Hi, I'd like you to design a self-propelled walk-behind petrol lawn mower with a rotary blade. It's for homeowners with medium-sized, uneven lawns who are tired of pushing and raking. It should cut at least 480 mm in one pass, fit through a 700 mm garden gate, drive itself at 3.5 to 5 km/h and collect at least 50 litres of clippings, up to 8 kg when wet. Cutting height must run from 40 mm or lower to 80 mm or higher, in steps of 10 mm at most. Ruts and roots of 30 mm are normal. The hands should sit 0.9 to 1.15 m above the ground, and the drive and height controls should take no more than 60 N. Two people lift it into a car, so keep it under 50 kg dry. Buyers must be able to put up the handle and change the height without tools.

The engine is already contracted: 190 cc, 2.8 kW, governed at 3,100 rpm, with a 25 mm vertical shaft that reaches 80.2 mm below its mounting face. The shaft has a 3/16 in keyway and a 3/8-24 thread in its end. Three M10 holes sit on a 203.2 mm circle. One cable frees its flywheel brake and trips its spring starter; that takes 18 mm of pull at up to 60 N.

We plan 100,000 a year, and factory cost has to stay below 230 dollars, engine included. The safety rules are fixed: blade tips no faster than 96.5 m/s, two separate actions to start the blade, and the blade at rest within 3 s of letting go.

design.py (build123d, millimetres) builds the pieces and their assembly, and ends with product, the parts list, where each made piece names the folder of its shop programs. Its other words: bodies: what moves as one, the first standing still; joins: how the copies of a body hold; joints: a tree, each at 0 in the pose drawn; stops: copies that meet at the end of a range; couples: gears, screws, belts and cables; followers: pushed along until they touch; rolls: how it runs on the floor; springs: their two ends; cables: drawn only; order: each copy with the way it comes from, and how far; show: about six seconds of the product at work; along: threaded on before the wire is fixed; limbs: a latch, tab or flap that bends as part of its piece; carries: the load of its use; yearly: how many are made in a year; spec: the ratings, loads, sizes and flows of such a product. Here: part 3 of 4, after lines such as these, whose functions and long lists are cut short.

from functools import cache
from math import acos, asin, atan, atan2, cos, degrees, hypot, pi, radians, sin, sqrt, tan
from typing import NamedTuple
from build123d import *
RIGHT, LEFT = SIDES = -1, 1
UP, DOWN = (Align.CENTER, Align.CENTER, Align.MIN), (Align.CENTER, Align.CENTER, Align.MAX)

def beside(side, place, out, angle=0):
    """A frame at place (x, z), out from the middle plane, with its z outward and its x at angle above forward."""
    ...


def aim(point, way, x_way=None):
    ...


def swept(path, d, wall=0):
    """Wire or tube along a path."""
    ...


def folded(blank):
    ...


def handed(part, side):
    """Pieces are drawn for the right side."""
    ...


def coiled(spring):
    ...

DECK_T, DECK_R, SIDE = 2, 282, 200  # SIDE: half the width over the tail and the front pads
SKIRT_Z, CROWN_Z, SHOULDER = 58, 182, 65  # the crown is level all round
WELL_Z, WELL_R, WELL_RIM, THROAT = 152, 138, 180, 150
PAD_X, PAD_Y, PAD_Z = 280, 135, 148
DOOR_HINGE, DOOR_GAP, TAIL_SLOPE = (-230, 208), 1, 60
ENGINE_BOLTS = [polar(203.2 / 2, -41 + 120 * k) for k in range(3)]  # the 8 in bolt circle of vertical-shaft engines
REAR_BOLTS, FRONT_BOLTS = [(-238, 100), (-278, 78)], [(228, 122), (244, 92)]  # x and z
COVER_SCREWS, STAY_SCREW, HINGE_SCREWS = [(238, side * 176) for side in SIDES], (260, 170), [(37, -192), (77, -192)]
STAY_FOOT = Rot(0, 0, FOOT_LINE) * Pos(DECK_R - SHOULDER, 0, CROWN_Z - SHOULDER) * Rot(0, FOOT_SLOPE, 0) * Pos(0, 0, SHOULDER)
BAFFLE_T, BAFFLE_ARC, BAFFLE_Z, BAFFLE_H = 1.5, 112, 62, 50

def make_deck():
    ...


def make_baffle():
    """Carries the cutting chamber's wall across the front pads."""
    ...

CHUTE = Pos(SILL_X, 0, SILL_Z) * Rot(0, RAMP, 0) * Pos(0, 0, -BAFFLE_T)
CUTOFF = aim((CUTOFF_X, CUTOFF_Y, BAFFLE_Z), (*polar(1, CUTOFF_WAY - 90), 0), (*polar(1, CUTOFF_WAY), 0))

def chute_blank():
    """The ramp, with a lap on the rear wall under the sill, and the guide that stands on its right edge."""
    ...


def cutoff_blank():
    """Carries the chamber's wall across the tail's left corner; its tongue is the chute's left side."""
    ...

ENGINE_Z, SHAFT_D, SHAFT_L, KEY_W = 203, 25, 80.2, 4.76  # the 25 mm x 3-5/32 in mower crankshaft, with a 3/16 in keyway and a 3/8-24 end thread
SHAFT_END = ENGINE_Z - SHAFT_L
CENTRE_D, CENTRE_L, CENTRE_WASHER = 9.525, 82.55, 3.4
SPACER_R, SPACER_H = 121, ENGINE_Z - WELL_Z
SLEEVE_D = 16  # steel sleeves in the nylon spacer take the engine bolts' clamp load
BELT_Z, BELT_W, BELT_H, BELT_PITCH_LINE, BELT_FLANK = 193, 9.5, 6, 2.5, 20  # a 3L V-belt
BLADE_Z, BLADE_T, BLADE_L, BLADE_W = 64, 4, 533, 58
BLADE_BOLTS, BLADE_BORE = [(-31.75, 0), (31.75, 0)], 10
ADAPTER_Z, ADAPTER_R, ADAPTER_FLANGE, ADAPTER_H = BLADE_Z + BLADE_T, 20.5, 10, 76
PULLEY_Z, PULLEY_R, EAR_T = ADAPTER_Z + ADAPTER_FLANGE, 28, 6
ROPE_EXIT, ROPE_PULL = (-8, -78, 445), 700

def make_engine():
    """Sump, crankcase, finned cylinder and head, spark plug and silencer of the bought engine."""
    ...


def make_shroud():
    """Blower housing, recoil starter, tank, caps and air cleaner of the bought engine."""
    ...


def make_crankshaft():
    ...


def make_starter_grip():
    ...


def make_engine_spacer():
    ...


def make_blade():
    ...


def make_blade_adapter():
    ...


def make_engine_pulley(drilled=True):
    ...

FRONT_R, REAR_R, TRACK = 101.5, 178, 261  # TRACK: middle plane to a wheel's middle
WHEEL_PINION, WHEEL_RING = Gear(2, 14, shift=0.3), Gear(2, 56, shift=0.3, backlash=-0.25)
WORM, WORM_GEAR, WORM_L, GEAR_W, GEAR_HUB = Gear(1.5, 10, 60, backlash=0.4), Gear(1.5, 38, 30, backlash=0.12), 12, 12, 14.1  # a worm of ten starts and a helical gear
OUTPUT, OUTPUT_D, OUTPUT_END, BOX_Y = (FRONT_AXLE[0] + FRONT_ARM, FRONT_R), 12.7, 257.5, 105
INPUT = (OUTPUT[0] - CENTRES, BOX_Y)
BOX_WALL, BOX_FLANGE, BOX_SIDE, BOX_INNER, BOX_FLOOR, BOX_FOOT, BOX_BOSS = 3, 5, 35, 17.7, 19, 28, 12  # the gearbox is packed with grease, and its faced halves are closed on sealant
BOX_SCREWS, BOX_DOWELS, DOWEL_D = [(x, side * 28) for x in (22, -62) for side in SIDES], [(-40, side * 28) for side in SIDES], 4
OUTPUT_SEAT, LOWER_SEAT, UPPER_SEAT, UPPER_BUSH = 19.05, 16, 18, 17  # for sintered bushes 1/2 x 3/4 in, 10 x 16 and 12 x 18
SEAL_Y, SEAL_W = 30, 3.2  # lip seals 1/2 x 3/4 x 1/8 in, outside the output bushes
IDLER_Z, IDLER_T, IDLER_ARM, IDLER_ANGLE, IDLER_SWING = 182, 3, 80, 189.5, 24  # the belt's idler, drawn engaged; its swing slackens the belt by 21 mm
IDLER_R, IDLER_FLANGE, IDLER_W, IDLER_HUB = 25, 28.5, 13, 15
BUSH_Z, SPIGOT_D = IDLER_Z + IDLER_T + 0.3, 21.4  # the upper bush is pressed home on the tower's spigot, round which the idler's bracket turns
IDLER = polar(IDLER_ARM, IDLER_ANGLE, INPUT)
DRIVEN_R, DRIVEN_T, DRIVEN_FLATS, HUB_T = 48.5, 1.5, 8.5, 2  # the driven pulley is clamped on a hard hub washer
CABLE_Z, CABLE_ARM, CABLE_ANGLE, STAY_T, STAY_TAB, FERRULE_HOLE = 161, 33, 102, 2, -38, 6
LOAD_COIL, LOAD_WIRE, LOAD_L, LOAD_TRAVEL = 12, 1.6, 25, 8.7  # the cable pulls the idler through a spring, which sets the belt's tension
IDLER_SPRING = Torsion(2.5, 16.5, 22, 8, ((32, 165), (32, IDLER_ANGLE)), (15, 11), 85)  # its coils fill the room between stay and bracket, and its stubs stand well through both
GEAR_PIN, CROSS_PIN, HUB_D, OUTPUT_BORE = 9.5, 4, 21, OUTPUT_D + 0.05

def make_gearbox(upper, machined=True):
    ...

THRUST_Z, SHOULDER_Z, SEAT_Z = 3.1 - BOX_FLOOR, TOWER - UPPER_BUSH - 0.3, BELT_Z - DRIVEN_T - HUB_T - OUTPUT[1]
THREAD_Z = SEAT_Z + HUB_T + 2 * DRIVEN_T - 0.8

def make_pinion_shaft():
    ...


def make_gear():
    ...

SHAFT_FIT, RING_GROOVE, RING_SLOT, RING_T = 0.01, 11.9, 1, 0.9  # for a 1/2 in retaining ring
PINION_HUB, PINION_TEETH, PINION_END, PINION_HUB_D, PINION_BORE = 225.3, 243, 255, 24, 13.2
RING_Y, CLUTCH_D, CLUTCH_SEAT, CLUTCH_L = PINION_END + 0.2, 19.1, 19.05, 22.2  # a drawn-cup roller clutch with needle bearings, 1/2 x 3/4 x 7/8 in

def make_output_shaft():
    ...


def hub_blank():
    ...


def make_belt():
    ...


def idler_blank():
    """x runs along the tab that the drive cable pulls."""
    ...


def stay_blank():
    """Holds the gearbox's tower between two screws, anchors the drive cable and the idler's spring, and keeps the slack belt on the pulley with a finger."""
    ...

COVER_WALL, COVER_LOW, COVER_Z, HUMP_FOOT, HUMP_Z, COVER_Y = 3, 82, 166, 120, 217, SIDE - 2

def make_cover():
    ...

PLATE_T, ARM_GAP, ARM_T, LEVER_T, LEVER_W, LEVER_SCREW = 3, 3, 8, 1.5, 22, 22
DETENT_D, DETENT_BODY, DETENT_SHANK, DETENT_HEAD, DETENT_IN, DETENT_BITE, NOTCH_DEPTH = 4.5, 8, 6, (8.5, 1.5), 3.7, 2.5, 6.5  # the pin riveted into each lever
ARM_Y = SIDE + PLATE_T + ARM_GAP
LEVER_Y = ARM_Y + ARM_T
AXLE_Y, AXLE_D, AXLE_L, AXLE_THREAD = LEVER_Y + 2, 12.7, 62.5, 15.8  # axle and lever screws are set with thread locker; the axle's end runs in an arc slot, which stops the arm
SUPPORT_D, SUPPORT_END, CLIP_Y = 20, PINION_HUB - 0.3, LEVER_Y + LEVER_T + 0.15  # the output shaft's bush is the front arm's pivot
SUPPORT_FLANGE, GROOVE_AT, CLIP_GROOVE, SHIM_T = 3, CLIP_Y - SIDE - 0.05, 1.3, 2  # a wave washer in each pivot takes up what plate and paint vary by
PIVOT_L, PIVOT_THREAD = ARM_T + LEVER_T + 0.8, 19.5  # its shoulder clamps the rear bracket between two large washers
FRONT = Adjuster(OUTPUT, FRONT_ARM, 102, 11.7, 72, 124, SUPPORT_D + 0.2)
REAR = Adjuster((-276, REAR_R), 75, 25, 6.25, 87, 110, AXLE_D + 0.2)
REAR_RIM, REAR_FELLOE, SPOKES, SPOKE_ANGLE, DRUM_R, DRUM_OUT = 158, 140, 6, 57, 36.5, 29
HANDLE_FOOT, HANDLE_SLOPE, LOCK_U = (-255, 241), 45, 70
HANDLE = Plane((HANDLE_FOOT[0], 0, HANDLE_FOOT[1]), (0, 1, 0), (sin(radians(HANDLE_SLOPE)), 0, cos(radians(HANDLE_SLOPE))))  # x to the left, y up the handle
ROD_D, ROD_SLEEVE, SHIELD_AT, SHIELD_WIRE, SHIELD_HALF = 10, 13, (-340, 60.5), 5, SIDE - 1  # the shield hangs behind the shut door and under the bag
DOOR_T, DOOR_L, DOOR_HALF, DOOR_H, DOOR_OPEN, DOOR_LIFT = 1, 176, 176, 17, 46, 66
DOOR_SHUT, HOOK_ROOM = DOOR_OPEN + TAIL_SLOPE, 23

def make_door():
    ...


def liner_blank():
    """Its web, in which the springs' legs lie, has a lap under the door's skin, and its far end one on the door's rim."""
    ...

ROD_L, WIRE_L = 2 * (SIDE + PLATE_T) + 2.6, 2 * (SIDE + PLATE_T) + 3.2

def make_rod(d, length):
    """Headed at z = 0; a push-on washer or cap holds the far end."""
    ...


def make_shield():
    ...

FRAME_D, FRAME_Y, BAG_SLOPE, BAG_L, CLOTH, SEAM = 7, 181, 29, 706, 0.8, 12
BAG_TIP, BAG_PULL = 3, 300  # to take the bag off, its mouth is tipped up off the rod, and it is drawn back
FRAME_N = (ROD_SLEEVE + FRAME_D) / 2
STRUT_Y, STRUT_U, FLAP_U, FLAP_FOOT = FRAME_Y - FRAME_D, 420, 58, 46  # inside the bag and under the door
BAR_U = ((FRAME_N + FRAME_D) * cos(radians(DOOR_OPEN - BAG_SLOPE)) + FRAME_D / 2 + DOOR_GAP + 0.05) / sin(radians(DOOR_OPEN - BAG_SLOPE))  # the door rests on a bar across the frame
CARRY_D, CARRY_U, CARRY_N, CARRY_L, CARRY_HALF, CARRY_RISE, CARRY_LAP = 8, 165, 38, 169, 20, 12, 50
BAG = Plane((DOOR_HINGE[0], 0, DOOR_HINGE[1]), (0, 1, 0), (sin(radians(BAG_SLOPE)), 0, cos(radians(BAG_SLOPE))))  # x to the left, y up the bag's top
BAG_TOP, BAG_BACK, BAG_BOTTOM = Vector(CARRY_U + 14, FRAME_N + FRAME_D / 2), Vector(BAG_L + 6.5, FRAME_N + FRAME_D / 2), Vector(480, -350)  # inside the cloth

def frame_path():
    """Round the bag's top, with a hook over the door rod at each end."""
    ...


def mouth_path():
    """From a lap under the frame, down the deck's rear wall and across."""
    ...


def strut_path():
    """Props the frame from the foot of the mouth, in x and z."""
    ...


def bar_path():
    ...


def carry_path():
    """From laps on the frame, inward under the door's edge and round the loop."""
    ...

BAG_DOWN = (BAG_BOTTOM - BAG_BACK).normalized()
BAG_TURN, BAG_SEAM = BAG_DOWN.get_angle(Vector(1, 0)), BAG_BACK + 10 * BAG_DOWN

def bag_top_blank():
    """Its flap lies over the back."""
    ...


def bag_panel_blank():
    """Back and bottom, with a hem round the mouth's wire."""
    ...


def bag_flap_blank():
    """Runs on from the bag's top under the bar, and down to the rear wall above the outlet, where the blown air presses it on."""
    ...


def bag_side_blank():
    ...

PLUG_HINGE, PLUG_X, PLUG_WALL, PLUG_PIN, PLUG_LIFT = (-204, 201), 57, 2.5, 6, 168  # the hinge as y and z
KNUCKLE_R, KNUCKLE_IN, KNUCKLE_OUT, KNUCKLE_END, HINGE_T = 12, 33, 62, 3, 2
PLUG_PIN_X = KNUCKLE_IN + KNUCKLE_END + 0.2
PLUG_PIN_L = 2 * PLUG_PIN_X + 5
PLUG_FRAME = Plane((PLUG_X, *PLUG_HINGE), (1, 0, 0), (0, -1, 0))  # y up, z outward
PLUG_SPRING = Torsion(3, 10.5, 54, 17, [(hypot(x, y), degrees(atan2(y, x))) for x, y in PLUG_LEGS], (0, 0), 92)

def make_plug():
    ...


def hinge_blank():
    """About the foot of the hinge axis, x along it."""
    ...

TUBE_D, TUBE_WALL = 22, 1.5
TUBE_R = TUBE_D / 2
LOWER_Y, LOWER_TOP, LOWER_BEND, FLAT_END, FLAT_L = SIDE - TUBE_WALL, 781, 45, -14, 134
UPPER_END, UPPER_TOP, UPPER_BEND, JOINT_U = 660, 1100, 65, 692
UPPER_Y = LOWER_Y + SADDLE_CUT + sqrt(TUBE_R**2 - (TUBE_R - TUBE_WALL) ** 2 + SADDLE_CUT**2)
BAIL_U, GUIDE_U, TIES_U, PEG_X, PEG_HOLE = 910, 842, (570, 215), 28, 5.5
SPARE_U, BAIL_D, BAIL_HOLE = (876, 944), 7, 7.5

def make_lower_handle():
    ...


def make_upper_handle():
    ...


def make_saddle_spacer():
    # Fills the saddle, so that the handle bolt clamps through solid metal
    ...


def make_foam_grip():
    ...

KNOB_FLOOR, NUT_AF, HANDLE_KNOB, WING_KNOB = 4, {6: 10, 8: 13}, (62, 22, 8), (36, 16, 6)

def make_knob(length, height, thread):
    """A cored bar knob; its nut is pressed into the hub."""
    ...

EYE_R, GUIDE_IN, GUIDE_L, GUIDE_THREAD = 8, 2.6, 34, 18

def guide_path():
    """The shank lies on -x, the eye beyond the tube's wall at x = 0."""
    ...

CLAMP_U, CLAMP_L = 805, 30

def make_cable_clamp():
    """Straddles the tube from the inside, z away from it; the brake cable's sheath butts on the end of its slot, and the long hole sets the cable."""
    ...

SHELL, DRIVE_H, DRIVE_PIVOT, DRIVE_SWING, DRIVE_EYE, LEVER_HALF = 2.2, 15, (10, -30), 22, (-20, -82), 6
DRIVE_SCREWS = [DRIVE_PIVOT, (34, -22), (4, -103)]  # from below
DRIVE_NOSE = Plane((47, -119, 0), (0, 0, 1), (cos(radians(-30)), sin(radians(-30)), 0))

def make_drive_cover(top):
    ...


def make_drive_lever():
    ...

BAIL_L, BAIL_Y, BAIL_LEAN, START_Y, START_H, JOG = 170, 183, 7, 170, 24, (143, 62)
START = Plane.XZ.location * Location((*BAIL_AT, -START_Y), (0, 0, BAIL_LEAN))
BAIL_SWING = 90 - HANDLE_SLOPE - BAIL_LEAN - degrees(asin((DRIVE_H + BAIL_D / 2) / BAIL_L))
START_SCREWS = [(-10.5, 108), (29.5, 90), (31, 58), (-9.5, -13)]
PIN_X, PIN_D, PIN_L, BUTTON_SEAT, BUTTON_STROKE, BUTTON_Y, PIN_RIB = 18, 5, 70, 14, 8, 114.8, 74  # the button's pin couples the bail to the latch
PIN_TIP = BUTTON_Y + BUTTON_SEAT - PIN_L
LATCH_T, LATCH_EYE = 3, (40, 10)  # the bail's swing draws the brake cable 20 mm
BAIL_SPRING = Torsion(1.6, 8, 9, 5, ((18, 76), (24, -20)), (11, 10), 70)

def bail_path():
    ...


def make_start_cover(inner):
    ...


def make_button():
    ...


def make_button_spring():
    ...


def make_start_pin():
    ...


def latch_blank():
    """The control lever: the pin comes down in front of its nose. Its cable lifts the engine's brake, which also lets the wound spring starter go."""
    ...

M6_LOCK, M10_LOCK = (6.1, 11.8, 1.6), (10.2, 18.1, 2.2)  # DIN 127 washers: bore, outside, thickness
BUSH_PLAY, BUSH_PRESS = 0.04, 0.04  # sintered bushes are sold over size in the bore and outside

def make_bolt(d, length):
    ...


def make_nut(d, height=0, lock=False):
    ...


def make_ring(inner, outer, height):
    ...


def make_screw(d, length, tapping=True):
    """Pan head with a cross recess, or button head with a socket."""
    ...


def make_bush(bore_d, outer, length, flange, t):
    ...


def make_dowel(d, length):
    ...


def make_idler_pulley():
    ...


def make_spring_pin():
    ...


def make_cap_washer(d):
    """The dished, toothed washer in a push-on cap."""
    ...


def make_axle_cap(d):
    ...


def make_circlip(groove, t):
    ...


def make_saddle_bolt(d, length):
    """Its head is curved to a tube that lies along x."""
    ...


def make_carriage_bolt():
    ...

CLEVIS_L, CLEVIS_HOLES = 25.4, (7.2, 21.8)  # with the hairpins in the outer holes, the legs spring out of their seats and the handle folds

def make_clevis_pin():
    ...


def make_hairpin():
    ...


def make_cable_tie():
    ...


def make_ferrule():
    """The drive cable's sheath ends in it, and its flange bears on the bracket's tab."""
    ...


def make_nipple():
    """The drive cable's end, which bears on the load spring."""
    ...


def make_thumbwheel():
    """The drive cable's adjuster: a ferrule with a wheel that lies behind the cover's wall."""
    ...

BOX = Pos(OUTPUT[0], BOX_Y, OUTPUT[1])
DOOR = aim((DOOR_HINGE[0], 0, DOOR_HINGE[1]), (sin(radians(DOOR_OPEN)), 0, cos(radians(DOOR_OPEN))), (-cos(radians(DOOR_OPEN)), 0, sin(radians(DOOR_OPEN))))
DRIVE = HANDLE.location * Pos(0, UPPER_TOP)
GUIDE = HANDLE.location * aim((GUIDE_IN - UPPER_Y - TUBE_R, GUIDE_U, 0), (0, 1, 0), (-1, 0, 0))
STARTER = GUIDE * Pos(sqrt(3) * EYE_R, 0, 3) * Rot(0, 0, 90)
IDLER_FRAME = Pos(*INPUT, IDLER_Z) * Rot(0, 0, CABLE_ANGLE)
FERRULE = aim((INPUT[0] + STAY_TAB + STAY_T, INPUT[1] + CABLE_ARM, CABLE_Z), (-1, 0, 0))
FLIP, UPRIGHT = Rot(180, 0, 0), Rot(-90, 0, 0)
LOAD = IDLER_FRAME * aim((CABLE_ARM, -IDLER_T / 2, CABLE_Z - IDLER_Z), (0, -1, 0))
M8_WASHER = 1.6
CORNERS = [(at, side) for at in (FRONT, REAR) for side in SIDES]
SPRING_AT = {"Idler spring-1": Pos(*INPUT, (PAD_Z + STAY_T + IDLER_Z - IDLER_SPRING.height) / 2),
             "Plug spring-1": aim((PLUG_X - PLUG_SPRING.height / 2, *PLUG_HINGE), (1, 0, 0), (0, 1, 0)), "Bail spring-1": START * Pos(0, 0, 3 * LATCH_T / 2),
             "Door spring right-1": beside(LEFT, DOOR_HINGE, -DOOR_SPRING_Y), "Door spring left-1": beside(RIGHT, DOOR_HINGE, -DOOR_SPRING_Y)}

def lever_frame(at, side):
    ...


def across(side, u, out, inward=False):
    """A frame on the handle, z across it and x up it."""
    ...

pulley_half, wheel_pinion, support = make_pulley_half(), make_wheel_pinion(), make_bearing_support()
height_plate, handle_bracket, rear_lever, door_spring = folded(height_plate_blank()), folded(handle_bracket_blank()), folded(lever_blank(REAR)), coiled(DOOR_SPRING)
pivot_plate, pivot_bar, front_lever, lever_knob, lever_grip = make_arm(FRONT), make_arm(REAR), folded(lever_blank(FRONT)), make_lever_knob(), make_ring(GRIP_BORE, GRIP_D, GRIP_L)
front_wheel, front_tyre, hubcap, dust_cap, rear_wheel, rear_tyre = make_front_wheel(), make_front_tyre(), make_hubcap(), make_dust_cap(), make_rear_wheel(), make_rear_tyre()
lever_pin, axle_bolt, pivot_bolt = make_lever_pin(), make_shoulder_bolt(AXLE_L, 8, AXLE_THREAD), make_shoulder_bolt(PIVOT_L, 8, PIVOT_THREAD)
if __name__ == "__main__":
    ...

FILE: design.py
    bag_side, foam, handle_knob, wing_knob = folded(bag_side_blank()), make_foam_grip(), make_knob(*HANDLE_KNOB), make_knob(*WING_KNOB)
    lock_nut, sheet_screw = make_nut(8, lock=True), make_screw(4.8, 13)
    wing_places = [*[across(side, LOCK_U, SIDE + PLATE_T) for side in SIDES], across(RIGHT, GUIDE_U, UPPER_Y - TUBE_R, True)]
    knob_places = [across(side, JOINT_U, LOWER_Y - TUBE_R, True) for side in SIDES]

    assembly = Compound(children=[
        Pos() * make_deck(),  # Deck-1
        Pos(0, 0, BAFFLE_Z) * Rot(0, 0, -BAFFLE_ARC / 2) * make_baffle(),  # Baffle-1
        CHUTE * folded(chute_blank()),  # Rear baffle right-1
        CUTOFF * folded(cutoff_blank()),  # Rear baffle left-1
        Pos(0, 0, WELL_Z) * make_engine_spacer(),  # Engine spacer-1
        Pos() * make_engine(),  # Engine-1
        Pos() * make_shroud(),  # Engine shroud-1
        Pos() * make_crankshaft(),  # Crankshaft-1
        STARTER * make_starter_grip(),  # Starter grip-1
        *[Pos(*place, WELL_Z) * make_ring(10.5, SLEEVE_D, SPACER_H) for place in ENGINE_BOLTS],  # Engine sleeve
        *[Pos(*place, WELL_Z - DECK_T) * FLIP * make_ring(*M10_LOCK) for place in ENGINE_BOLTS],  # Engine washer
        *[Pos(*place, WELL_Z - DECK_T - M10_LOCK[2]) * FLIP * make_bolt(10, 70) for place in ENGINE_BOLTS],  # Engine bolt
        Pos(0, 0, PULLEY_Z) * make_engine_pulley(),  # Engine pulley-1
        Pos(0, 0, ADAPTER_Z) * make_blade_adapter(),  # Blade adapter-1
        Pos(0, 0, BLADE_Z) * make_blade(),  # Blade-1
        *[Pos(*place, BLADE_Z) * FLIP * make_bolt(6, 30) for place in BLADE_BOLTS],  # Blade bolt
        *[Pos(*place, PULLEY_Z + EAR_T) * Rot(0, 0, 90) * make_nut(6, lock=True) for place in BLADE_BOLTS],  # Blade nut
        Pos(0, 0, BLADE_Z - CENTRE_WASHER) * make_ring(10, 38, CENTRE_WASHER),  # Centre washer-1
        Pos(0, 0, BLADE_Z - CENTRE_WASHER) * FLIP * make_bolt(CENTRE_D, CENTRE_L),  # Centre screw-1
        Pos(0, 0, BELT_Z) * make_belt(),  # Belt-1
        BOX * make_gearbox(True),  # Upper housing-1
        BOX * FLIP * make_gearbox(False),  # Lower housing-1
        *[BOX * Pos(*place, BOX_FLANGE) * make_ring(*M6_LOCK) for place in BOX_SCREWS],  # Housing washer
        *[BOX * Pos(*place, BOX_FLANGE + M6_LOCK[2]) * make_bolt(6, 16) for place in BOX_SCREWS],  # Housing bolt
        *[BOX * aim((0, side * (BOX_INNER - 0.15), 0), (0, -side, 0)) * make_bush(OUTPUT_D, OUTPUT_SEAT, 12.7, 23.8, 3.2) for side in SIDES],  # Output bush
        *[BOX * aim((0, side * SEAL_Y, 0), (0, side, 0)) * make_ring(OUTPUT_D, OUTPUT_SEAT + BUSH_PRESS, SEAL_W) for side in SIDES],  # Output seal
        *[BOX * Pos(*place, -BOX_FLANGE) * make_dowel(DOWEL_D, 2 * BOX_FLANGE) for place in BOX_DOWELS],  # Housing dowel
        Pos(*INPUT, OUTPUT[1] - BOX_FLOOR) * make_bush(10, LOWER_SEAT, 10, 22, 3),  # Lower bush-1
        Pos(*INPUT, BUSH_Z) * make_bush(12, UPPER_SEAT, UPPER_BUSH + 3, 24, 3),  # Upper bush-1
        Pos(*INPUT, OUTPUT[1]) * make_pinion_shaft(),  # Pinion shaft-1
        beside(LEFT, OUTPUT, 0) * make_output_shaft(),  # Output shaft-1
        beside(LEFT, OUTPUT, BOX_Y) * make_gear(),  # Gear-1
        *[beside(side, OUTPUT, 0) * wheel_pinion for side in SIDES],  # Wheel pinion
        *[beside(side, OUTPUT, PINION_HUB) * make_ring(OUTPUT_D, CLUTCH_D, CLUTCH_L) for side in SIDES],  # Roller clutch
        *[beside(side, OUTPUT, RING_Y) * make_circlip(RING_GROOVE, RING_T) for side in SIDES],  # Retaining ring
        BOX * Pos(0, GEAR_PIN) * make_spring_pin(),  # Spring pin-1
        Pos(*INPUT, OUTPUT[1] + SEAT_Z) * folded(hub_blank()),  # Pulley hub-1
        *[Pos(*INPUT, BELT_Z) * turn * pulley_half for turn in (FLIP, Pos())],  # Pulley half
        Pos(*INPUT, BELT_Z + DRIVEN_T) * make_ring(8.4, 16, M8_WASHER),  # Pulley washer-1
        Pos(*INPUT, BELT_Z + DRIVEN_T + M8_WASHER) * lock_nut,  # Pulley nut-1
        Pos(*INPUT, PAD_Z) * folded(stay_blank()),  # Cable bracket-1
        FERRULE * make_ferrule(),  # Cable ferrule-1
        IDLER_FRAME * folded(idler_blank()),  # Idler bracket-1
        SPRING_AT["Idler spring-1"] * coiled(IDLER_SPRING),  # Idler spring-1
        Pos(*IDLER, IDLER_Z) * Cylinder(3, 25, align=UP),  # Idler bolt-1
        Pos(*IDLER, IDLER_Z + IDLER_T) * make_ring(6.1, 13.4, IDLER_HUB),  # Idler inner ring-1
        Pos(*IDLER, BELT_Z) * make_idler_pulley(),  # Idler outer ring-1
        Pos(*IDLER, IDLER_Z + IDLER_T + IDLER_HUB) * make_nut(6, lock=True),  # Idler nut-1
        LOAD * make_ring(LOAD_COIL - 2 * LOAD_WIRE, LOAD_COIL, LOAD_L),  # Load spring-1
        LOAD * Pos(0, 0, LOAD_L) * make_nipple(),  # Cable nipple-1
        Pos() * make_cover(),  # Transmission cover-1
        *[Pos(*place, PAD_Z + COVER_WALL) * sheet_screw for place in COVER_SCREWS],  # Deck screw
        *[Pos(*place, z) * sheet_screw for place, z in [(STAY_SCREW, PAD_Z + STAY_T), *[(p, CROWN_Z + HINGE_T) for p in HINGE_SCREWS]]],  # Deck screw
        STAY_FOOT * Pos(0, 0, STAY_T) * sheet_screw,  # Deck screw-6
        beside(RIGHT, (0, 0), SIDE) * height_plate,  # Height plate right-1
        beside(LEFT, (0, 0), SIDE) * handed(height_plate, LEFT),  # Height plate left-1
        beside(RIGHT, (0, 0), SIDE) * handle_bracket,  # Handle bracket right-1
        beside(LEFT, (0, 0), SIDE) * handed(handle_bracket, LEFT),  # Handle bracket left-1
        *[beside(side, place, SIDE + PLATE_T) * make_bolt(8, 16) for places in (FRONT_BOLTS, REAR_BOLTS) for side in SIDES for place in places],  # Bracket bolt
        *[beside(-side, place, DECK_T - SIDE) * lock_nut for places in (FRONT_BOLTS, REAR_BOLTS) for side in SIDES for place in places],  # Bracket nut
        *[beside(side, OUTPUT, SIDE) * support for side in SIDES],  # Bearing support

        *[beside(side, OUTPUT, SIDE + PLATE_T) * make_ring(SUPPORT_D + 0.1, 28, SHIM_T) for side in SIDES],  # Support washer
        *[beside(side, OUTPUT, SIDE + PLATE_T + SHIM_T) * make_ring(SUPPORT_D + 0.3, 28, ARM_GAP - SHIM_T) for side in SIDES],  # Front wave washer
        *[beside(side, OUTPUT, CLIP_Y, FRONT.angle) * make_circlip(SUPPORT_D - 1, 1.2) for side in SIDES],  # Circlip
        *[beside(RIGHT, FRONT.pivot, out) * pivot_plate for out in (ARM_Y, -LEVER_Y)],  # Pivot plate
        *[beside(RIGHT, REAR.pivot, out) * pivot_bar for out in (ARM_Y, -LEVER_Y)],  # Pivot bar
        *[lever_frame(FRONT, side) * front_lever for side in SIDES],  # Front lever
        lever_frame(REAR, RIGHT) * rear_lever,  # Rear lever right-1
        lever_frame(REAR, LEFT) * handed(rear_lever, LEFT),  # Rear lever left-1
        *[lever_frame(FRONT, side) * aim((FRONT.length - 16, 0, LEVER_T / 2), (1, 0, 0), (0, 1, 0)) * lever_knob for side in SIDES],  # Lever knob
        *[lever_frame(REAR, side) * aim((REAR.length, -side * 7, LEVER_T / 2), (0, side, 0)) * lever_grip for side in SIDES],  # Lever grip

        *[lever_frame(at, side) * Pos(LEVER_SCREW, 0, LEVER_T) * make_screw(5, 8, False) for at, side in CORNERS],  # Lever screw
        *[lever_frame(at, side) * Pos(at.rim - DETENT_IN, 0) * lever_pin for at, side in CORNERS],  # Lever pin
        *[beside(side, REAR.pivot, ARM_Y) * pivot_bolt for side in SIDES],  # Pivot bolt
        *[beside(side, REAR.pivot, out) * make_ring(8.4, 35, ARM_GAP) for out in (SIDE + PLATE_T, SIDE - ARM_GAP) for side in SIDES],  # Pivot washer
        *[beside(side, REAR.pivot, LEVER_Y + LEVER_T) * make_ring(13, 24, 0.5) for side in SIDES],  # Rear wave washer
        *[beside(-side, REAR.pivot, ARM_GAP - SIDE) * lock_nut for side in SIDES],  # Pivot nut
        *[beside(side, at.axle, LEVER_Y) * make_ring(8.4, 24, AXLE_Y - LEVER_Y) for at, side in CORNERS],  # Axle washer
        *[beside(side, at.axle, AXLE_Y) * axle_bolt for at, side in CORNERS],  # Axle bolt
        *[beside(side, FRONT.axle, TRACK) * dust_cap for side in SIDES],  # Dust cap
        *[beside(side, FRONT.axle, TRACK) * front_wheel for side in SIDES],  # Front wheel
        *[beside(side, FRONT.axle, TRACK) * front_tyre for side in SIDES],  # Front tyre
        *[beside(side, FRONT.axle, TRACK) * hubcap for side in SIDES],  # Hubcap
        *[beside(side, REAR.axle, TRACK, SPOKE_ANGLE) * rear_wheel for side in SIDES],  # Rear wheel
        *[beside(side, REAR.axle, TRACK) * rear_tyre for side in SIDES],  # Rear tyre
        DOOR * make_door(),  # Rear door-1
        DOOR * Pos(0, 0, -DOOR_GAP) * folded(liner_blank()),  # Door liner-1
        SPRING_AT["Door spring right-1"] * handed(door_spring, LEFT),  # Door spring right-1
        SPRING_AT["Door spring left-1"] * door_spring,  # Door spring left-1
        *[beside(side, DOOR_HINGE, DOOR_HALF + 0.3) * make_ring(ROD_D + 0.2, ROD_SLEEVE, HOOK_ROOM) for side in SIDES],  # Rod sleeve
        beside(RIGHT, DOOR_HINGE, SIDE + PLATE_T) * make_rod(ROD_D, ROD_L),  # Door rod-1
        beside(LEFT, DOOR_HINGE, SIDE + PLATE_T) * make_cap_washer(ROD_D),  # Rod cap washer-1
        beside(RIGHT, SHIELD_AT, 0) * make_shield(),  # Trailing shield-1
        beside(RIGHT, SHIELD_AT, SIDE + PLATE_T) * make_rod(SHIELD_WIRE, WIRE_L),  # Shield wire-1
        beside(LEFT, SHIELD_AT, SIDE + PLATE_T) * make_axle_cap(SHIELD_WIRE),  # Wire cap-1
        beside(LEFT, SHIELD_AT, SIDE + PLATE_T) * make_cap_washer(SHIELD_WIRE),  # Wire cap washer-1
        BAG.location * swept(frame_path(), FRAME_D),  # Bag frame-1
        Pos() * swept(mouth_path(), FRAME_D),  # Bag mouth-1
        *[beside(RIGHT, (0, 0), -side * STRUT_Y) * swept(strut_path(), FRAME_D) for side in SIDES],  # Bag strut
        BAG.location * Pos(0, 0, BAG_TOP.Y - CLOTH) * folded(bag_flap_blank()),  # Bag flap-1
        BAG.location * Pos(0, BAR_U, FRAME_N + FRAME_D) * swept(bar_path(), FRAME_D),  # Bag bar-1
        BAG.location * swept(carry_path(), CARRY_D),  # Bag handle-1
        BAG.location * Pos(0, BAG_TOP.X, BAG_TOP.Y) * folded(bag_top_blank()),  # Bag top-1
        BAG.location * Pos(0, BAG_SEAM.X, BAG_SEAM.Y) * Rot(-BAG_TURN, 0, 0) * folded(bag_panel_blank()),  # Bag panel-1
        *[BAG.location * Plane.YZ.offset(side * (FRAME_Y + FRAME_D / 2 + CLOTH / 2) - CLOTH / 2).location * bag_side for side in SIDES],  # Bag side
        PLUG_FRAME.location * make_plug(),  # Side plug-1
        Pos(PLUG_X, PLUG_HINGE[0], CROWN_Z) * folded(hinge_blank()),  # Hinge bracket-1
        aim((PLUG_X - PLUG_PIN_X, *PLUG_HINGE), (-1, 0, 0)) * make_rod(PLUG_PIN, PLUG_PIN_L),  # Hinge pin-1
        aim((PLUG_X + PLUG_PIN_X, *PLUG_HINGE), (1, 0, 0)) * make_axle_cap(PLUG_PIN),  # Pin cap-1
        aim((PLUG_X + PLUG_PIN_X, *PLUG_HINGE), (1, 0, 0)) * make_cap_washer(PLUG_PIN),  # Pin cap washer-1
        SPRING_AT["Plug spring-1"] * coiled(PLUG_SPRING),  # Plug spring-1
        SPRING_AT["Plug spring-1"] * make_ring(PLUG_PIN + 0.2, 16, PLUG_SPRING.height),  # Spring sleeve-1
        HANDLE.location * make_lower_handle(),  # Lower handle-1
        HANDLE.location * make_upper_handle(),  # Upper handle-1
        *[HANDLE.location * aim((side * UPPER_Y, JOINT_U, 0), (0, 1, 0), (side, 0, 0)) * make_saddle_spacer() for side in SIDES],  # Saddle spacer
        *[HANDLE.location * Rot(0, turn, 0) * foam for turn in (0, 180)],  # Foam grip
        *[across(side, 0, SIDE - 2 * TUBE_WALL, True) * make_clevis_pin() for side in SIDES],  # Handle pin
        *[across(side, 0, SIDE - 2 * TUBE_WALL + CLEVIS_HOLES[0]) * Rot(0, 0, 180) * make_hairpin() for side in SIDES],  # Hairpin
        *[across(side, LOCK_U, SIDE - 2 * TUBE_WALL, True) * make_carriage_bolt() for side in SIDES],  # Carriage bolt
        *[place * wing_knob for place in wing_places],  # Wing knob
        *[place * Pos(0, 0, KNOB_FLOOR) * Rot(0, 0, 30) * make_nut(6) for place in wing_places],  # Wing nut
        *[across(side, JOINT_U, UPPER_Y + TUBE_R) * make_saddle_bolt(8, 50) for side in SIDES],  # Handle bolt
        *[place * handle_knob for place in knob_places],  # Handle knob
        *[place * Pos(0, 0, KNOB_FLOOR) * Rot(0, 0, 30) * make_nut(8) for place in knob_places],  # Knob nut
        GUIDE * swept(guide_path(), 6),  # Rope guide-1
        across(LEFT, CLAMP_U, UPPER_Y, True) * make_cable_clamp(),  # Cable clamp-1
        across(LEFT, GUIDE_U, UPPER_Y + TUBE_R) * make_saddle_bolt(6, 35),  # Clamp bolt-1
        across(LEFT, GUIDE_U, UPPER_Y - TUBE_R - 3, True) * make_nut(6, lock=True),  # Clamp nut-1
        *[HANDLE.location * aim((LOWER_Y, u, 0), (0, 1, 0), (-1, 0, 0)) * make_cable_tie() for u in TIES_U],  # Cable tie
        DRIVE * make_drive_cover(True),  # Drive top cover-1
        DRIVE * make_drive_cover(False),  # Drive bottom cover-1
        DRIVE * make_drive_lever(),  # Drive lever-1
        DRIVE * DRIVE_NOSE.location * make_thumbwheel(),  # Cable adjuster-1
        *[DRIVE * Pos(*place, -DRIVE_H) * FLIP * make_screw(4.2, 25) for place in DRIVE_SCREWS],  # Drive screw
        START * swept(bail_path(), BAIL_D),  # Bail-1
        START * make_start_cover(True),  # Start cover right-1
        START * make_start_cover(False),  # Start cover left-1
        *[START * Pos(*place, START_H) * make_screw(3.5, 32) for place in START_SCREWS],  # Start screw
        START * Pos(PIN_X, BUTTON_Y) * UPRIGHT * make_button(),  # Start button-1
        START * Pos(PIN_X, PIN_TIP) * UPRIGHT * make_start_pin(),  # Start pin-1
        START * Pos(PIN_X, PIN_RIB) * UPRIGHT * make_button_spring(),  # Button spring-1
        START * Pos(0, 0, -LATCH_T / 2) * folded(latch_blank()),  # Control lever-1
        SPRING_AT["Bail spring-1"] * coiled(BAIL_SPRING),  # Bail spring-1
    ])


# ---------------------------------------------------------------- product

STEEL, STRONG, DRAWN, SPRING, NYLON, WIRE = "mild steel S235", "structural steel S355", "steel DC01", "spring steel", "PA6-GF30", "cold-heading steel C10C"
ZINC, BLACK, PLASTIC, RUBBER, GREY = "zinc steel", "black paint", "black plastic", "black rubber", "light grey plastic"
MADE = {
    "Deck": (DRAWN, "red paint"), "Baffle": (DRAWN, "red paint"), "Engine spacer": (NYLON, PLASTIC), "Engine pulley": ("aluminium A380", "aluminium"),
    "Blade adapter": ("sintered steel", "blackened steel"), "Blade": ("steel C45", BLACK), "Upper housing": ("aluminium A380", "aluminium"),
    "Lower housing": ("aluminium A380", "aluminium"), "Pinion shaft": ("case-hardening steel 16MnCr5", "steel"), "Output shaft": ("steel C45", "blackened steel"),
    "Gear": ("sintered steel", "steel"), "Wheel pinion": ("sintered steel", "blackened steel"), "Pulley half": (DRAWN, ZINC), "Cable bracket": (DRAWN, ZINC),
    "Idler bracket": (STEEL, ZINC), "Idler spring": (SPRING, ZINC), "Transmission cover": ("PP", PLASTIC), "Height plate right": (STRONG, BLACK),
    "Height plate left": (STRONG, BLACK), "Handle bracket right": (STRONG, BLACK), "Handle bracket left": (STRONG, BLACK), "Bearing support": ("sintered bronze", "bronze"),
    "Pivot plate": (STRONG, ZINC), "Pivot bar": (STRONG, ZINC), "Front lever": (SPRING, ZINC), "Rear lever right": (SPRING, ZINC), "Rear lever left": (SPRING, ZINC),
    "Lever knob": ("rubber EPDM", RUBBER), "Lever grip": ("rubber EPDM", RUBBER), "Pivot bolt": ("bolt steel 23MnB4", ZINC), "Axle bolt": ("bolt steel 23MnB4", ZINC),
    "Dust cap": ("PP", PLASTIC), "Front wheel": ("PP", GREY), "Front tyre": ("rubber NR", RUBBER), "Hubcap": ("PP", GREY), "Rear wheel": ("PP", GREY),
    "Rear tyre": ("rubber NR", RUBBER), "Rear door": (DRAWN, BLACK), "Door spring right": (SPRING, ZINC), "Door spring left": (SPRING, ZINC), "Door rod": (WIRE, ZINC),
    "Trailing shield": ("PVC", PLASTIC), "Shield wire": (WIRE, ZINC), "Bag frame": (STRONG, ZINC), "Bag mouth": (STRONG, ZINC), "Bag handle": (STRONG, ZINC),
    "Bag top": ("fabric", "dark grey fabric"), "Bag panel": ("fabric", "dark grey fabric"), "Bag side": ("fabric", "dark grey fabric"), "Side plug": ("PP", PLASTIC), "Hinge bracket": (DRAWN, BLACK),
    "Hinge pin": (WIRE, ZINC), "Plug spring": (SPRING, ZINC), "Lower handle": (STRONG, BLACK), "Upper handle": (STRONG, BLACK), "Wing knob": (NYLON, PLASTIC),
    "Handle knob": (NYLON, PLASTIC), "Rope guide": (STEEL, ZINC), "Cable clamp": (NYLON, PLASTIC), "Drive top cover": ("PP", PLASTIC), "Drive bottom cover": ("PP", PLASTIC),
    "Drive lever": (NYLON, "red plastic"), "Bail": (STRONG, ZINC), "Start cover right": ("PP", PLASTIC), "Start cover left": ("PP", PLASTIC), "Start button": (NYLON, "red plastic"),
    "Button spring": (SPRING, ZINC), "Control lever": (STEEL, ZINC), "Bail spring": (SPRING, ZINC),
    "Lever pin": (WIRE, ZINC), "Bag strut": (STRONG, ZINC), "Bag flap": ("fabric", "dark grey fabric"), "Saddle spacer": ("aluminium 6063-T6", "aluminium"),
    "Rear baffle right": (DRAWN, "red paint"), "Rear baffle left": (DRAWN, "red paint"), "Door liner": (DRAWN, BLACK), "Bag bar": (STRONG, ZINC),
    "Pulley hub": ("steel C45", "blackened steel"), "Load spring": (SPRING, ZINC), "Start pin": (WIRE, ZINC)}
STANDARD = {
    "Engine bolt": "ISO4017 M10x70", "Blade bolt": "ISO4017 M6x30", "Blade nut": "ISO7040 M6", "Housing bolt": "ISO4017 M6x16", "Pulley washer": "ISO7089 M8",
    "Pulley nut": "ISO7040 M8", "Idler bolt": "STUD M6x25", "Idler nut": "ISO7040 M6", "Housing dowel": "ISO2338 4x10", "Rear wave washer": "DIN137 M12",
    "Deck screw": "TAPPING 4.8x13", "Bracket bolt": "ISO4017 M8x16", "Bracket nut": "ISO7040 M8", "Lever screw": "ISO7380 M5x8",
    "Pivot nut": "ISO7040 M8", "Wing nut": "ISO4032 M6", "Knob nut": "ISO4032 M8", "Clamp nut": "ISO7040 M6",
    "Drive screw": "TAPPING 4.2x25", "Start screw": "TAPPING 3.5x32"}
ENGINE = "vertical-shaft petrol mower engine 190 cc, 2.8 kW, 3100 rpm, shaft 25 x 80.2 mm, with tank, recoil and spring starters and flywheel brake"
BRONZE, BEARING = "sintered bronze SINT-A50, oil-soaked", "flanged flat idler pulley 50 x 11 on a sealed ball bearing, bore 6"


def thread(d, pitch, start, end, male=True):
    return {"male": male, "d": d, "pitch": pitch, "from": start, "to": end}


def shank(d, pitch, z0, z1, male=True, at=(0, 0)):
    return thread(d, pitch, [*at, z0], [*at, z1], male)


def unit(name, material=ZINC, finish=ZINC, **more):
    return {"bought": name, "material": material, "finish": finish, **more}


pieces = {name: {"folder": name.lower().replace(" ", "_"), "material": material, "finish": finish} for name, (material, finish) in MADE.items()}
pieces |= {name: {"bought": size} for name, size in STANDARD.items()}
pieces |= {
    "Engine": unit(ENGINE, "cast aluminium", "aluminium", grams=9100, threads=[shank(10, 1.5, ENGINE_Z, ENGINE_Z + 22, False, at) for at in ENGINE_BOLTS]),
    "Engine shroud": unit(ENGINE, "PP", "dark grey plastic", grams=2200),
    "Crankshaft": unit(ENGINE, "forged steel", "steel", threads=[shank(CENTRE_D, 1.058, SHAFT_END, SHAFT_END + 28, False)]),
    "Starter grip": unit("recoil starter grip", "PP", PLASTIC, grams=25),
    "Centre screw": unit("hex bolt 3/8-24 x 3.25 in, grade 8", threads=[shank(CENTRE_D, 1.058, 25.4 - CENTRE_L, -CENTRE_L)]),
    "Centre washer": unit("hardened washer 10 x 38 x 3.4"),
    "Belt": unit("V-belt 3L, 9.5 x 6, outside length 906", "rubber", RUBBER),
    "Output bush": unit("flanged sintered bush 1/2 x 3/4 x 1/2 in", BRONZE, "bronze"),
    "Output seal": unit("rotary shaft lip seal 1/2 x 3/4 x 1/8 in, NBR", "rubber NBR", RUBBER),
    "Lower bush": unit("flanged sintered bush 10 x 16 x 10, flange 22 x 3", BRONZE, "bronze"),
    "Upper bush": unit("flanged sintered bush 12 x 18 x 20, flange 24 x 3", BRONZE, "bronze"),
    "Roller clutch": unit("drawn-cup roller clutch and needle bearing RCB-081214, 1/2 x 3/4 x 7/8 in, 8 N m", "bearing steel", "steel"),
    "Retaining ring": unit("shaft circlip for 1/2 in, 0.9 thick", SPRING, "blackened steel"),
    "Spring pin": unit("slotted spring pin ISO 8752 4 x 20", SPRING, "blackened steel"),
    "Idler inner ring": unit(BEARING, "bearing steel", "steel"), "Idler outer ring": unit(BEARING),
    "Rod sleeve": unit("spacer sleeve 10.2 x 13 x 23"), "Spring sleeve": unit("nylon spacer sleeve 6.2 x 16 x 54", "PA6", PLASTIC),

    "Pivot washer": unit("heavy washer 8.4 x 35 x 3"), "Axle washer": unit("large washer ISO7093 M8, 24 x 2"), "Support washer": unit("shim ring 20 x 28 x 2, steel, DIN 988"),
    "Front wave washer": unit("wave washer 20.3 x 28 x 0.3, 1.8 high free, 40 N", SPRING, "blackened steel"), "Cable nipple": unit("flanged nipple of the drive cable"),
    "Rod cap washer": unit("push-on washer 10 mm", SPRING),
    "Engine sleeve": unit("steel spacer tube 10.5 x 16 x 51"), "Cable ferrule": unit("end ferrule of the drive cable, for a 6 mm hole"),
    "Engine washer": unit("spring lock washer M10, DIN 127 B", SPRING), "Housing washer": unit("spring lock washer M6, DIN 127 B", SPRING),
    "Circlip": unit("shaft circlip DIN 471 20 x 1.2", SPRING, "blackened steel"),
    **{name + part: unit(f"push-on axle cap {d} mm, domed, steel", material) for name, d in (("Wire cap", SHIELD_WIRE), ("Pin cap", PLUG_PIN))
       for part, material in (("", ZINC), (" washer", SPRING))},
    "Foam grip": unit("foam grip for a 22 mm tube, 32 outside, 200 long", "foam", "black foam"),
    "Handle pin": unit("clevis pin 5/16 x 1 in, two holes"), "Hairpin": unit("hairpin clip 1.6 mm", SPRING, flexible=True),
    "Carriage bolt": unit("carriage bolt M6 x 20, DIN 603", threads=[shank(6, 1, -5, -20)]),
    "Handle bolt": unit("saddle-head tube bolt M8 x 50", threads=[shank(8, 1.25, -25, -50)]),
    "Clamp bolt": unit("saddle-head tube bolt M6 x 35", threads=[shank(6, 1, -17, -35)]),
    "Cable tie": unit("cable tie 4.8 x 200, black nylon", "pa66", PLASTIC),
    "Cable adjuster": unit("thumbwheel adjuster of the drive cable", "PA6", PLASTIC)}

for name, threads in {
        "Axle bolt": [shank(8, 1.25, -1.5, -AXLE_THREAD)], "Pivot bolt": [shank(8, 1.25, -1.5, -PIVOT_THREAD)], "Pinion shaft": [shank(8, 1.25, THREAD_Z + 2, THREAD_Z + 14)],
        "Rope guide": [thread(6, 1, [-GUIDE_L, 0, 0], [GUIDE_THREAD - GUIDE_L, 0, 0])]}.items():
    pieces[name]["threads"] = threads
pieces["Lever pin"]["set"] = True


def point(frame, *place):
    return list((frame * Pos(*place)).position)


def way(frame, *direction):
    return list((frame * Pos(*direction)).position - frame.position)


def copies(name, *numbers):
    return [f"{name}-{n}" for n in numbers or (1,)]


def ones(*names):
    return [f"{name}-1" for name in names]


def hinge(name, on, at, axis, **more):
    return {"name": name, "type": "hinge", "on": on, "moves": name, "at": at, "axis": axis, **more}


def put(names, way_in=None, travel=60, **more):
    return {"put": [names] if isinstance(names, str) else names, **({"from": way_in, "travel": travel} if way_in else {}), **more}


def torsion(copy, spring, frame, first, second, side=RIGHT):
    ends = [point(frame, x, -side * y, z) for x, y, z in spring.ends()]
    return {"copy": copy, "from": [first, ends[0]], "to": [second, ends[1]]}


X, Y, Z, BACK, BELOW = [1, 0, 0], [0, 1, 0], [0, 0, 1], [-1, 0, 0], [0, 0, -1]
OUT, WORD = {side: [0, side, 0] for side in SIDES}, {RIGHT: "right", LEFT: "left"}
UP_HANDLE, DOWN_HANDLE, OFF_HANDLE, OFF_BAG = list(HANDLE.y_dir), list(-HANDLE.y_dir), list(HANDLE.z_dir), list(BAG.z_dir)
bodies = {
    "frame": ["Deck-1"],
    "crank": [*ones("Crankshaft", "Engine pulley", "Blade adapter", "Blade", "Centre washer", "Centre screw"), *copies("Blade bolt", 1, 2), *copies("Blade nut", 1, 2)],
    "input": [*ones("Pinion shaft", "Pulley hub", "Pulley washer", "Pulley nut"), *copies("Pulley half", 1, 2)],
    "output": [*ones("Output shaft", "Gear", "Spring pin"), *copies("Retaining ring", 1, 2)],
    "idler": ones("Idler bracket", "Idler bolt", "Idler inner ring", "Idler nut"), "nipple": ["Cable nipple-1"],
    "idler roller": ["Idler outer ring-1"], "door": ones("Rear door", "Door liner"), "shield": ["Trailing shield-1"], "plug": ["Side plug-1"], "drive lever": ["Drive lever-1"],
    "bag": [*ones("Bag frame", "Bag mouth", "Bag bar", "Bag handle", "Bag top", "Bag flap", "Bag panel"), *copies("Bag side", 1, 2), *copies("Bag strut", 1, 2)],
    "bail": [*ones("Bail", "Start cover right", "Start cover left"), *copies("Start screw", 1, 2, 3, 4)],
    "button": ones("Start button", "Start pin"), "control lever": ["Control lever-1"], "starter": ["Starter grip-1"]}
joints = [
    hinge("crank", "frame", [0, 0, BELT_Z], BELOW), hinge("input", "frame", [*INPUT, BELT_Z], BELOW), hinge("output", "frame", [OUTPUT[0], BOX_Y, OUTPUT[1]], Y),
    hinge("drive lever", "frame", point(DRIVE, *DRIVE_PIVOT), OFF_HANDLE, range=[0, DRIVE_SWING]),
    hinge("idler", "frame", [*INPUT, IDLER_Z], BELOW, range=[0, IDLER_SWING]), hinge("idler roller", "idler", [*IDLER, BELT_Z], Z),
    {"name": "nipple", "type": "slide", "on": "idler", "moves": "nipple", "at": point(LOAD, 0, 0, LOAD_L), "axis": way(LOAD, 0, 0, 1), "range": [0, LOAD_TRAVEL], "slack": True},
    hinge("door", "frame", [DOOR_HINGE[0], 0, DOOR_HINGE[1]], Y, range=[-DOOR_SHUT, DOOR_LIFT], holds_by="hand"),
    {"name": "bag", "type": "turn-slide", "on": "frame", "moves": "bag", "at": point(BAG.location, 0, *tuple(BAG_BACK + 200 * BAG_DOWN)[:2]), "axis": list(BAG.y_dir), "about": OUT[RIGHT],
     "range": {"slide": [0, BAG_PULL], "turn": [0, BAG_TIP]}, "loose": True, "after": {"door": DOOR_LIFT, "bag.turn": BAG_TIP}},
    {"name": "starter", "type": "slide", "on": "frame", "moves": "starter", "at": point(STARTER), "axis": UP_HANDLE, "range": [0, ROPE_PULL], "slack": True},  # on its rope, drawn back by the engine's recoil spring
    hinge("shield", "frame", [SHIELD_AT[0], 0, SHIELD_AT[1]], Y, slack=True),
    hinge("plug", "frame", [PLUG_X, *PLUG_HINGE], BACK, range=[0, PLUG_LIFT], holds_by="hand"),
    hinge("bail", "frame", point(START), OUT[RIGHT], range=[0, BAIL_SWING], holds_by="hand"),
    {"name": "button", "type": "slide", "on": "bail", "moves": "button", "at": point(START, PIN_X, BUTTON_Y), "axis": way(START, 0, -1), "range": [0, BUTTON_STROKE]},
    hinge("control lever", "frame", point(START), OUT[RIGHT], range=[0, BAIL_SWING], holds_by="load")]  # the engine's brake spring holds it through the cable
joins = [  # laps in sheet are spot welded, the left rear baffle has short seams, and the bag's wires are resistance welded
    *[["Deck-1", baffle, "weld"] for baffle in ones("Baffle", "Rear baffle right", "Rear baffle left")], ["Rear baffle right-1", "Rear baffle left-1", "weld"],
    ["Pulley half-1", "Pulley half-2", "weld"], ["Door liner-1", "Rear door-1", "weld"], ["Idler bolt-1", "Idler bracket-1", "press"],
    *[[f"Housing dowel-{n}", "Lower housing-1", "press"] for n in (1, 2)], *[[f"Output seal-{n}", "Upper housing-1", "clamp"] for n in (1, 2)],
    ["Lower bush-1", "Lower housing-1", "press"], ["Upper bush-1", "Upper housing-1", "press"],  # the output bushes are nipped between the housing's halves
    ["Spring pin-1", "Output shaft-1", "press"], ["Cable ferrule-1", "Cable bracket-1", "press"],
    ["Rod cap washer-1", "Door rod-1", "press"], ["Wire cap washer-1", "Shield wire-1", "press"], ["Pin cap washer-1", "Hinge pin-1", "press"],  # their sprung teeth bite the rods
    *[[wire, "Bag frame-1", "weld"] for wire in ones("Bag mouth", "Bag bar", "Bag handle")], *[[strut, wire, "weld"] for strut in copies("Bag strut", 1, 2) for wire in ones("Bag frame", "Bag mouth")],
    # The cloth's seams and hem close round the wires of frame and mouth, and carry the bag on them
    ["Bag flap-1", "Bag top-1", "sew"], ["Bag top-1", "Bag panel-1", "sew"], *[[side, panel, "sew"] for side in copies("Bag side", 1, 2) for panel in ones("Bag top", "Bag panel")],
    *[[f"Wing nut-{n}", f"Wing knob-{n}", "press"] for n in (1, 2, 3)], ["Start button-1", "Start pin-1", "overmould"]]
stops = [
    {"joint": "door", "at": -DOOR_SHUT, "between": ["Door liner-1", "Deck-1"]}, {"joint": "door", "at": DOOR_LIFT, "between": ["Rear door-1", "Engine shroud-1"]},
    {"joint": "plug", "at": 0, "between": ["Side plug-1", "Deck-1"]}, {"joint": "plug", "at": PLUG_LIFT, "between": ["Side plug-1", "Engine shroud-1"]},
    {"joint": "bail", "at": 0, "between": ["Start cover left-1", "Upper handle-1"]}, {"joint": "bail", "at": BAIL_SWING, "between": ["Bail-1", "Drive top cover-1"]},
    *[{"joint": "drive lever", "at": end, "between": ["Drive lever-1", "Drive top cover-1"]} for end in (0, DRIVE_SWING)],
    *[{"joint": "button", "at": end, "between": ["Start button-1", "Start cover right-1"]} for end in (0, BUTTON_STROKE)]]
couples = [
    {"follows": "input", "drive": "crank", "between": ["Pulley half-1", "Engine pulley-1"], "belt": "Belt-1"},  # it drives only while the idler presses it
    {"follows": "output", "drive": "input", "ratio": WORM.z / WORM_GEAR.z, "between": ["Gear-1", "Pinion shaft-1"]},
    {"follows": "idler", "drive": "drive lever", "ratio": IDLER_SWING / DRIVE_SWING, "cable": True},
    {"follows": "nipple", "drive": "drive lever", "ratio": LOAD_TRAVEL / DRIVE_SWING, "cable": True}]
limbs, wheels, adjusters, wheel_steps = [], [], {}, []
for number, (at, side) in enumerate(CORNERS, 1):
    n, end, front = 2 - number % 2, "Front" if at is FRONT else "Rear", at is FRONT
    corner = f"{end.lower()} {WORD[side]}"
    height, wheel, latch = f"{corner} height", f"{corner} wheel", f"{corner} lever"
    lever, plate = (f"Front lever-{n}", f"Height plate {WORD[side]}-1") if front else (f"Rear lever {WORD[side]}-1", f"Handle bracket {WORD[side]}-1")
    arm, knob = (f"Pivot plate-{n}", f"Lever knob-{n}") if front else (f"Pivot bar-{n}", f"Lever grip-{n}")
    axle, washer, screw, pin = (f"{name}-{number}" for name in ("Axle bolt", "Axle washer", "Lever screw", "Lever pin"))
    hub, tyre = f"{end} wheel-{n}", f"{end} tyre-{n}"
    root, swing = LEVER_SCREW + 5, 3 * at.step
    flex = round(degrees((DETENT_BITE + 0.4) / (at.rim - DETENT_IN - root)), 1)
    bodies[height] = [arm, lever, pin, knob, screw, washer, axle] + [f"Dust cap-{n}"] * front
    bodies[wheel] = [hub, tyre] + [f"Hubcap-{n}"] * front
    limbs.append({"name": latch, "of": lever, "box": [[root, -25, -15], [at.length + 10, 25, 5]], "at": point(lever_frame(at, side), root, 0, LEVER_T / 2), "axis": way(lever_frame(at, side), 0, -1), "range": [0, flex], "with": [knob, pin]})
    joints += [hinge(height, "frame", point(lever_frame(at, side)), Y, range=[-swing, swing], after={latch: flex}, holds_by=[pin, plate]),
               hinge(wheel, height, point(beside(side, at.axle, TRACK)), Y)]
    stops += [{"joint": height, "at": limit, "between": [axle, plate]} for limit in (-swing, swing)]
    joins += [[knob, lever, "press"], [pin, lever, "stake"], [tyre, hub, "press"]]
    wheels.append([wheel, tyre])
    lever_steps = [put(lever), put(pin, OUT[-side]), put(arm, OUT[-side]), put(screw, OUT[side]), put(knob, way(lever_frame(at, side), *((1, 0, 0) if front else (0, side, 0))), 40)]
    adjusters[corner] = [{"group": latch, "steps": lever_steps}]
    wheel_steps += [{"group": wheel, "steps": [put(hub), put(tyre, OUT[side])]}, put(washer, OUT[side])]
    if front:
        drive, pinion, clutch, ring = f"{corner} pinion", f"Wheel pinion-{n}", f"Roller clutch-{n}", f"Retaining ring-{n}"
        bodies[drive] = [pinion, clutch]
        joints.append(hinge(drive, height, point(beside(side, OUTPUT, PINION_TEETH)), Y))  # it runs on the output shaft, about which the arm swings too
        joins += [[f"Hubcap-{n}", hub, "snap"], [f"Circlip-{n}", f"Bearing support-{n}", "snap"], [clutch, pinion, "press"], [ring, "Output shaft-1", "snap"]]
        couples += [{"follows": drive, "drive": "output", "between": [clutch, "Output shaft-1"], "friction": True},  # the rollers grip forward only
                    {"follows": wheel, "drive": drive, "ratio": WHEEL_PINION.z / WHEEL_RING.z, "between": [hub, pinion]}]
        adjusters[corner] += [{"group": height, "steps": [put(plate), put(f"Bearing support-{n}", OUT[-side]), put(f"Support washer-{n}", OUT[side]), put(f"Front wave washer-{n}", OUT[side]), put(f"@{latch}", OUT[side]), put(f"Circlip-{n}", OUT[side])]}, put(f"@{height}", OUT[side], 100)]
        wheel_steps += [put(f"Dust cap-{n}", OUT[side]), {"group": drive, "steps": [put(pinion), put(clutch, OUT[-side])]}, put(f"@{drive}", OUT[side]), put(ring, OUT[side])]
    else:
        adjusters[corner] += [put(f"Pivot washer-{n}", OUT[side]), put(f"@{latch}", OUT[side]), put(f"Rear wave washer-{n}", OUT[side]), put(f"Pivot bolt-{n}", OUT[side])]
        joins += [[f"Hairpin-{n}", f"Handle pin-{n}", "clamp"], [f"Knob nut-{n}", f"Handle knob-{n}", "press"], [f"Foam grip-{n}", "Upper handle-1", "press"], [f"Cable tie-{n}", "Lower handle-1", "tie"]]
    wheel_steps += [put(f"@{wheel}", OUT[side], 90), put(axle, OUT[side], 100)] + [put(f"Hubcap-{n}", OUT[side])] * front


def bolted(first, side):
    return [put(copies("Bracket bolt", first, first + 1), OUT[side]), put(copies("Bracket nut", first, first + 1), OUT[-side], 16)]


def knobbed(knob, nut, way_in):
    return [{"group": knob, "steps": [put(knob), put(nut, way_in, 30)]}, put(f"@{knob}", way_in, 30)]


mowing_unit = [
    put("Deck-1"), put("Baffle-1", BELOW, 80), put("Rear baffle left-1", path=[[20, -20, 0], [0, 0, -140]]), put("Rear baffle right-1", path=[[20, 0, 0], [0, 0, -140]]),
    put("Engine spacer-1", Z), put(copies("Engine sleeve", 1, 2, 3), Z), put(ones("Engine", "Engine shroud", "Crankshaft"), Z, 130),
    put(copies("Engine washer", 1, 2, 3), BELOW), put(copies("Engine bolt", 1, 2, 3), BELOW, 80),
    {"group": "blade", "steps": [put("Blade adapter-1"), put("Engine pulley-1", Z, 80), put("Blade-1", BELOW), put(copies("Blade bolt", 1, 2), BELOW), put(copies("Blade nut", 1, 2), Z, 15)]},
    put("@blade", BELOW, 160), put("Centre washer-1", BELOW), put("Centre screw-1", BELOW, 80)]
gearbox = [
    put("Lower housing-1"), put("Lower bush-1", Z), put(copies("Housing dowel", 1, 2), Z),
    {"group": "shafts", "steps": [put("Output shaft-1"), put("Gear-1", Y, 180), put("Spring pin-1", Z), put("Pinion shaft-1", BACK),
                                  *[put(f"{name}-{n}", OUT[side], 400) for name in ("Output bush", "Output seal") for n, side in enumerate(SIDES, 1)]]},
    put("@shafts", Z), put("Upper housing-1", Z, 120), put(copies("Housing washer", 1, 2, 3, 4), Z, 30), put(copies("Housing bolt", 1, 2, 3, 4), Z, 30),
    {"group": "stay", "steps": [put("Cable bracket-1"), put("Cable ferrule-1", BACK, 20)]}, put("@stay", Z, 80), put("Idler spring-1", Z, 80),
    {"group": "idler", "steps": [put("Idler bracket-1"), put("Idler bolt-1", BELOW), put(ones("Idler inner ring", "Idler outer ring"), Z), put("Idler nut-1", Z)]},
    put("@idler", Z), put("Upper bush-1", Z)]
start_control = [
    put("Bail-1"), put("Bail spring-1", Y), put("Control lever-1", Y), put("Start cover left-1", Y, 70),
    {"group": "button", "steps": [put("Start pin-1"), put("Start button-1", way(START, 0, 1)), put("Button spring-1", way(START, 0, -1), 90)]},
    put("@button", OUT[RIGHT]), put("Start cover right-1", OUT[RIGHT]), put(copies("Start screw", 1, 2, 3, 4), OUT[RIGHT])]
upper_handle = [
    put("Upper handle-1"), put("Foam grip-1", along="Upper handle-1"), put("Foam grip-2", along="Upper handle-1"), put("Drive top cover-1", OFF_HANDLE),
    *[put(name, way(DRIVE, 0, 0, -1)) for name in ("Drive lever-1", "Cable adjuster-1", "Drive bottom cover-1", copies("Drive screw", 1, 2, 3))],
    {"group": "bail", "steps": start_control}, put("@bail", OFF_HANDLE, 100),
    put("Rope guide-1", OUT[RIGHT]), *knobbed("Wing knob-3", "Wing nut-3", Y), put("Cable clamp-1", OUT[RIGHT]), put("Clamp bolt-1", Y), put("Clamp nut-1", OUT[RIGHT], 20),
    put(copies("Saddle spacer", 1, 2), DOWN_HANDLE, 90)]
door = [{"group": "door", "steps": [put("Rear door-1"), put("Door liner-1", way(DOOR, 0, 0, -1)), put(ones("Door spring right", "Door spring left"), path=[way(DOOR, -6.2, 0, -2.35), way(DOOR, 0, 0, -50)])]},
        put("@door", OFF_BAG), *[put(f"Rod sleeve-{n}", OUT[side]) for n, side in enumerate(SIDES, 1)]]
bag = [put("Bag frame-1"), put("Bag mouth-1", BELOW), put("Bag strut-1", Y), put("Bag strut-2", OUT[RIGHT]), put(ones("Bag bar", "Bag handle"), OFF_BAG),
       {"group": "cloth", "steps": [put("Bag panel-1"), put(copies("Bag side", 1, 2), OFF_BAG, 400), put("Bag top-1", BACK, 700), put("Bag flap-1", BELOW, 20)]}, put("@cloth", along="Bag frame-1")]
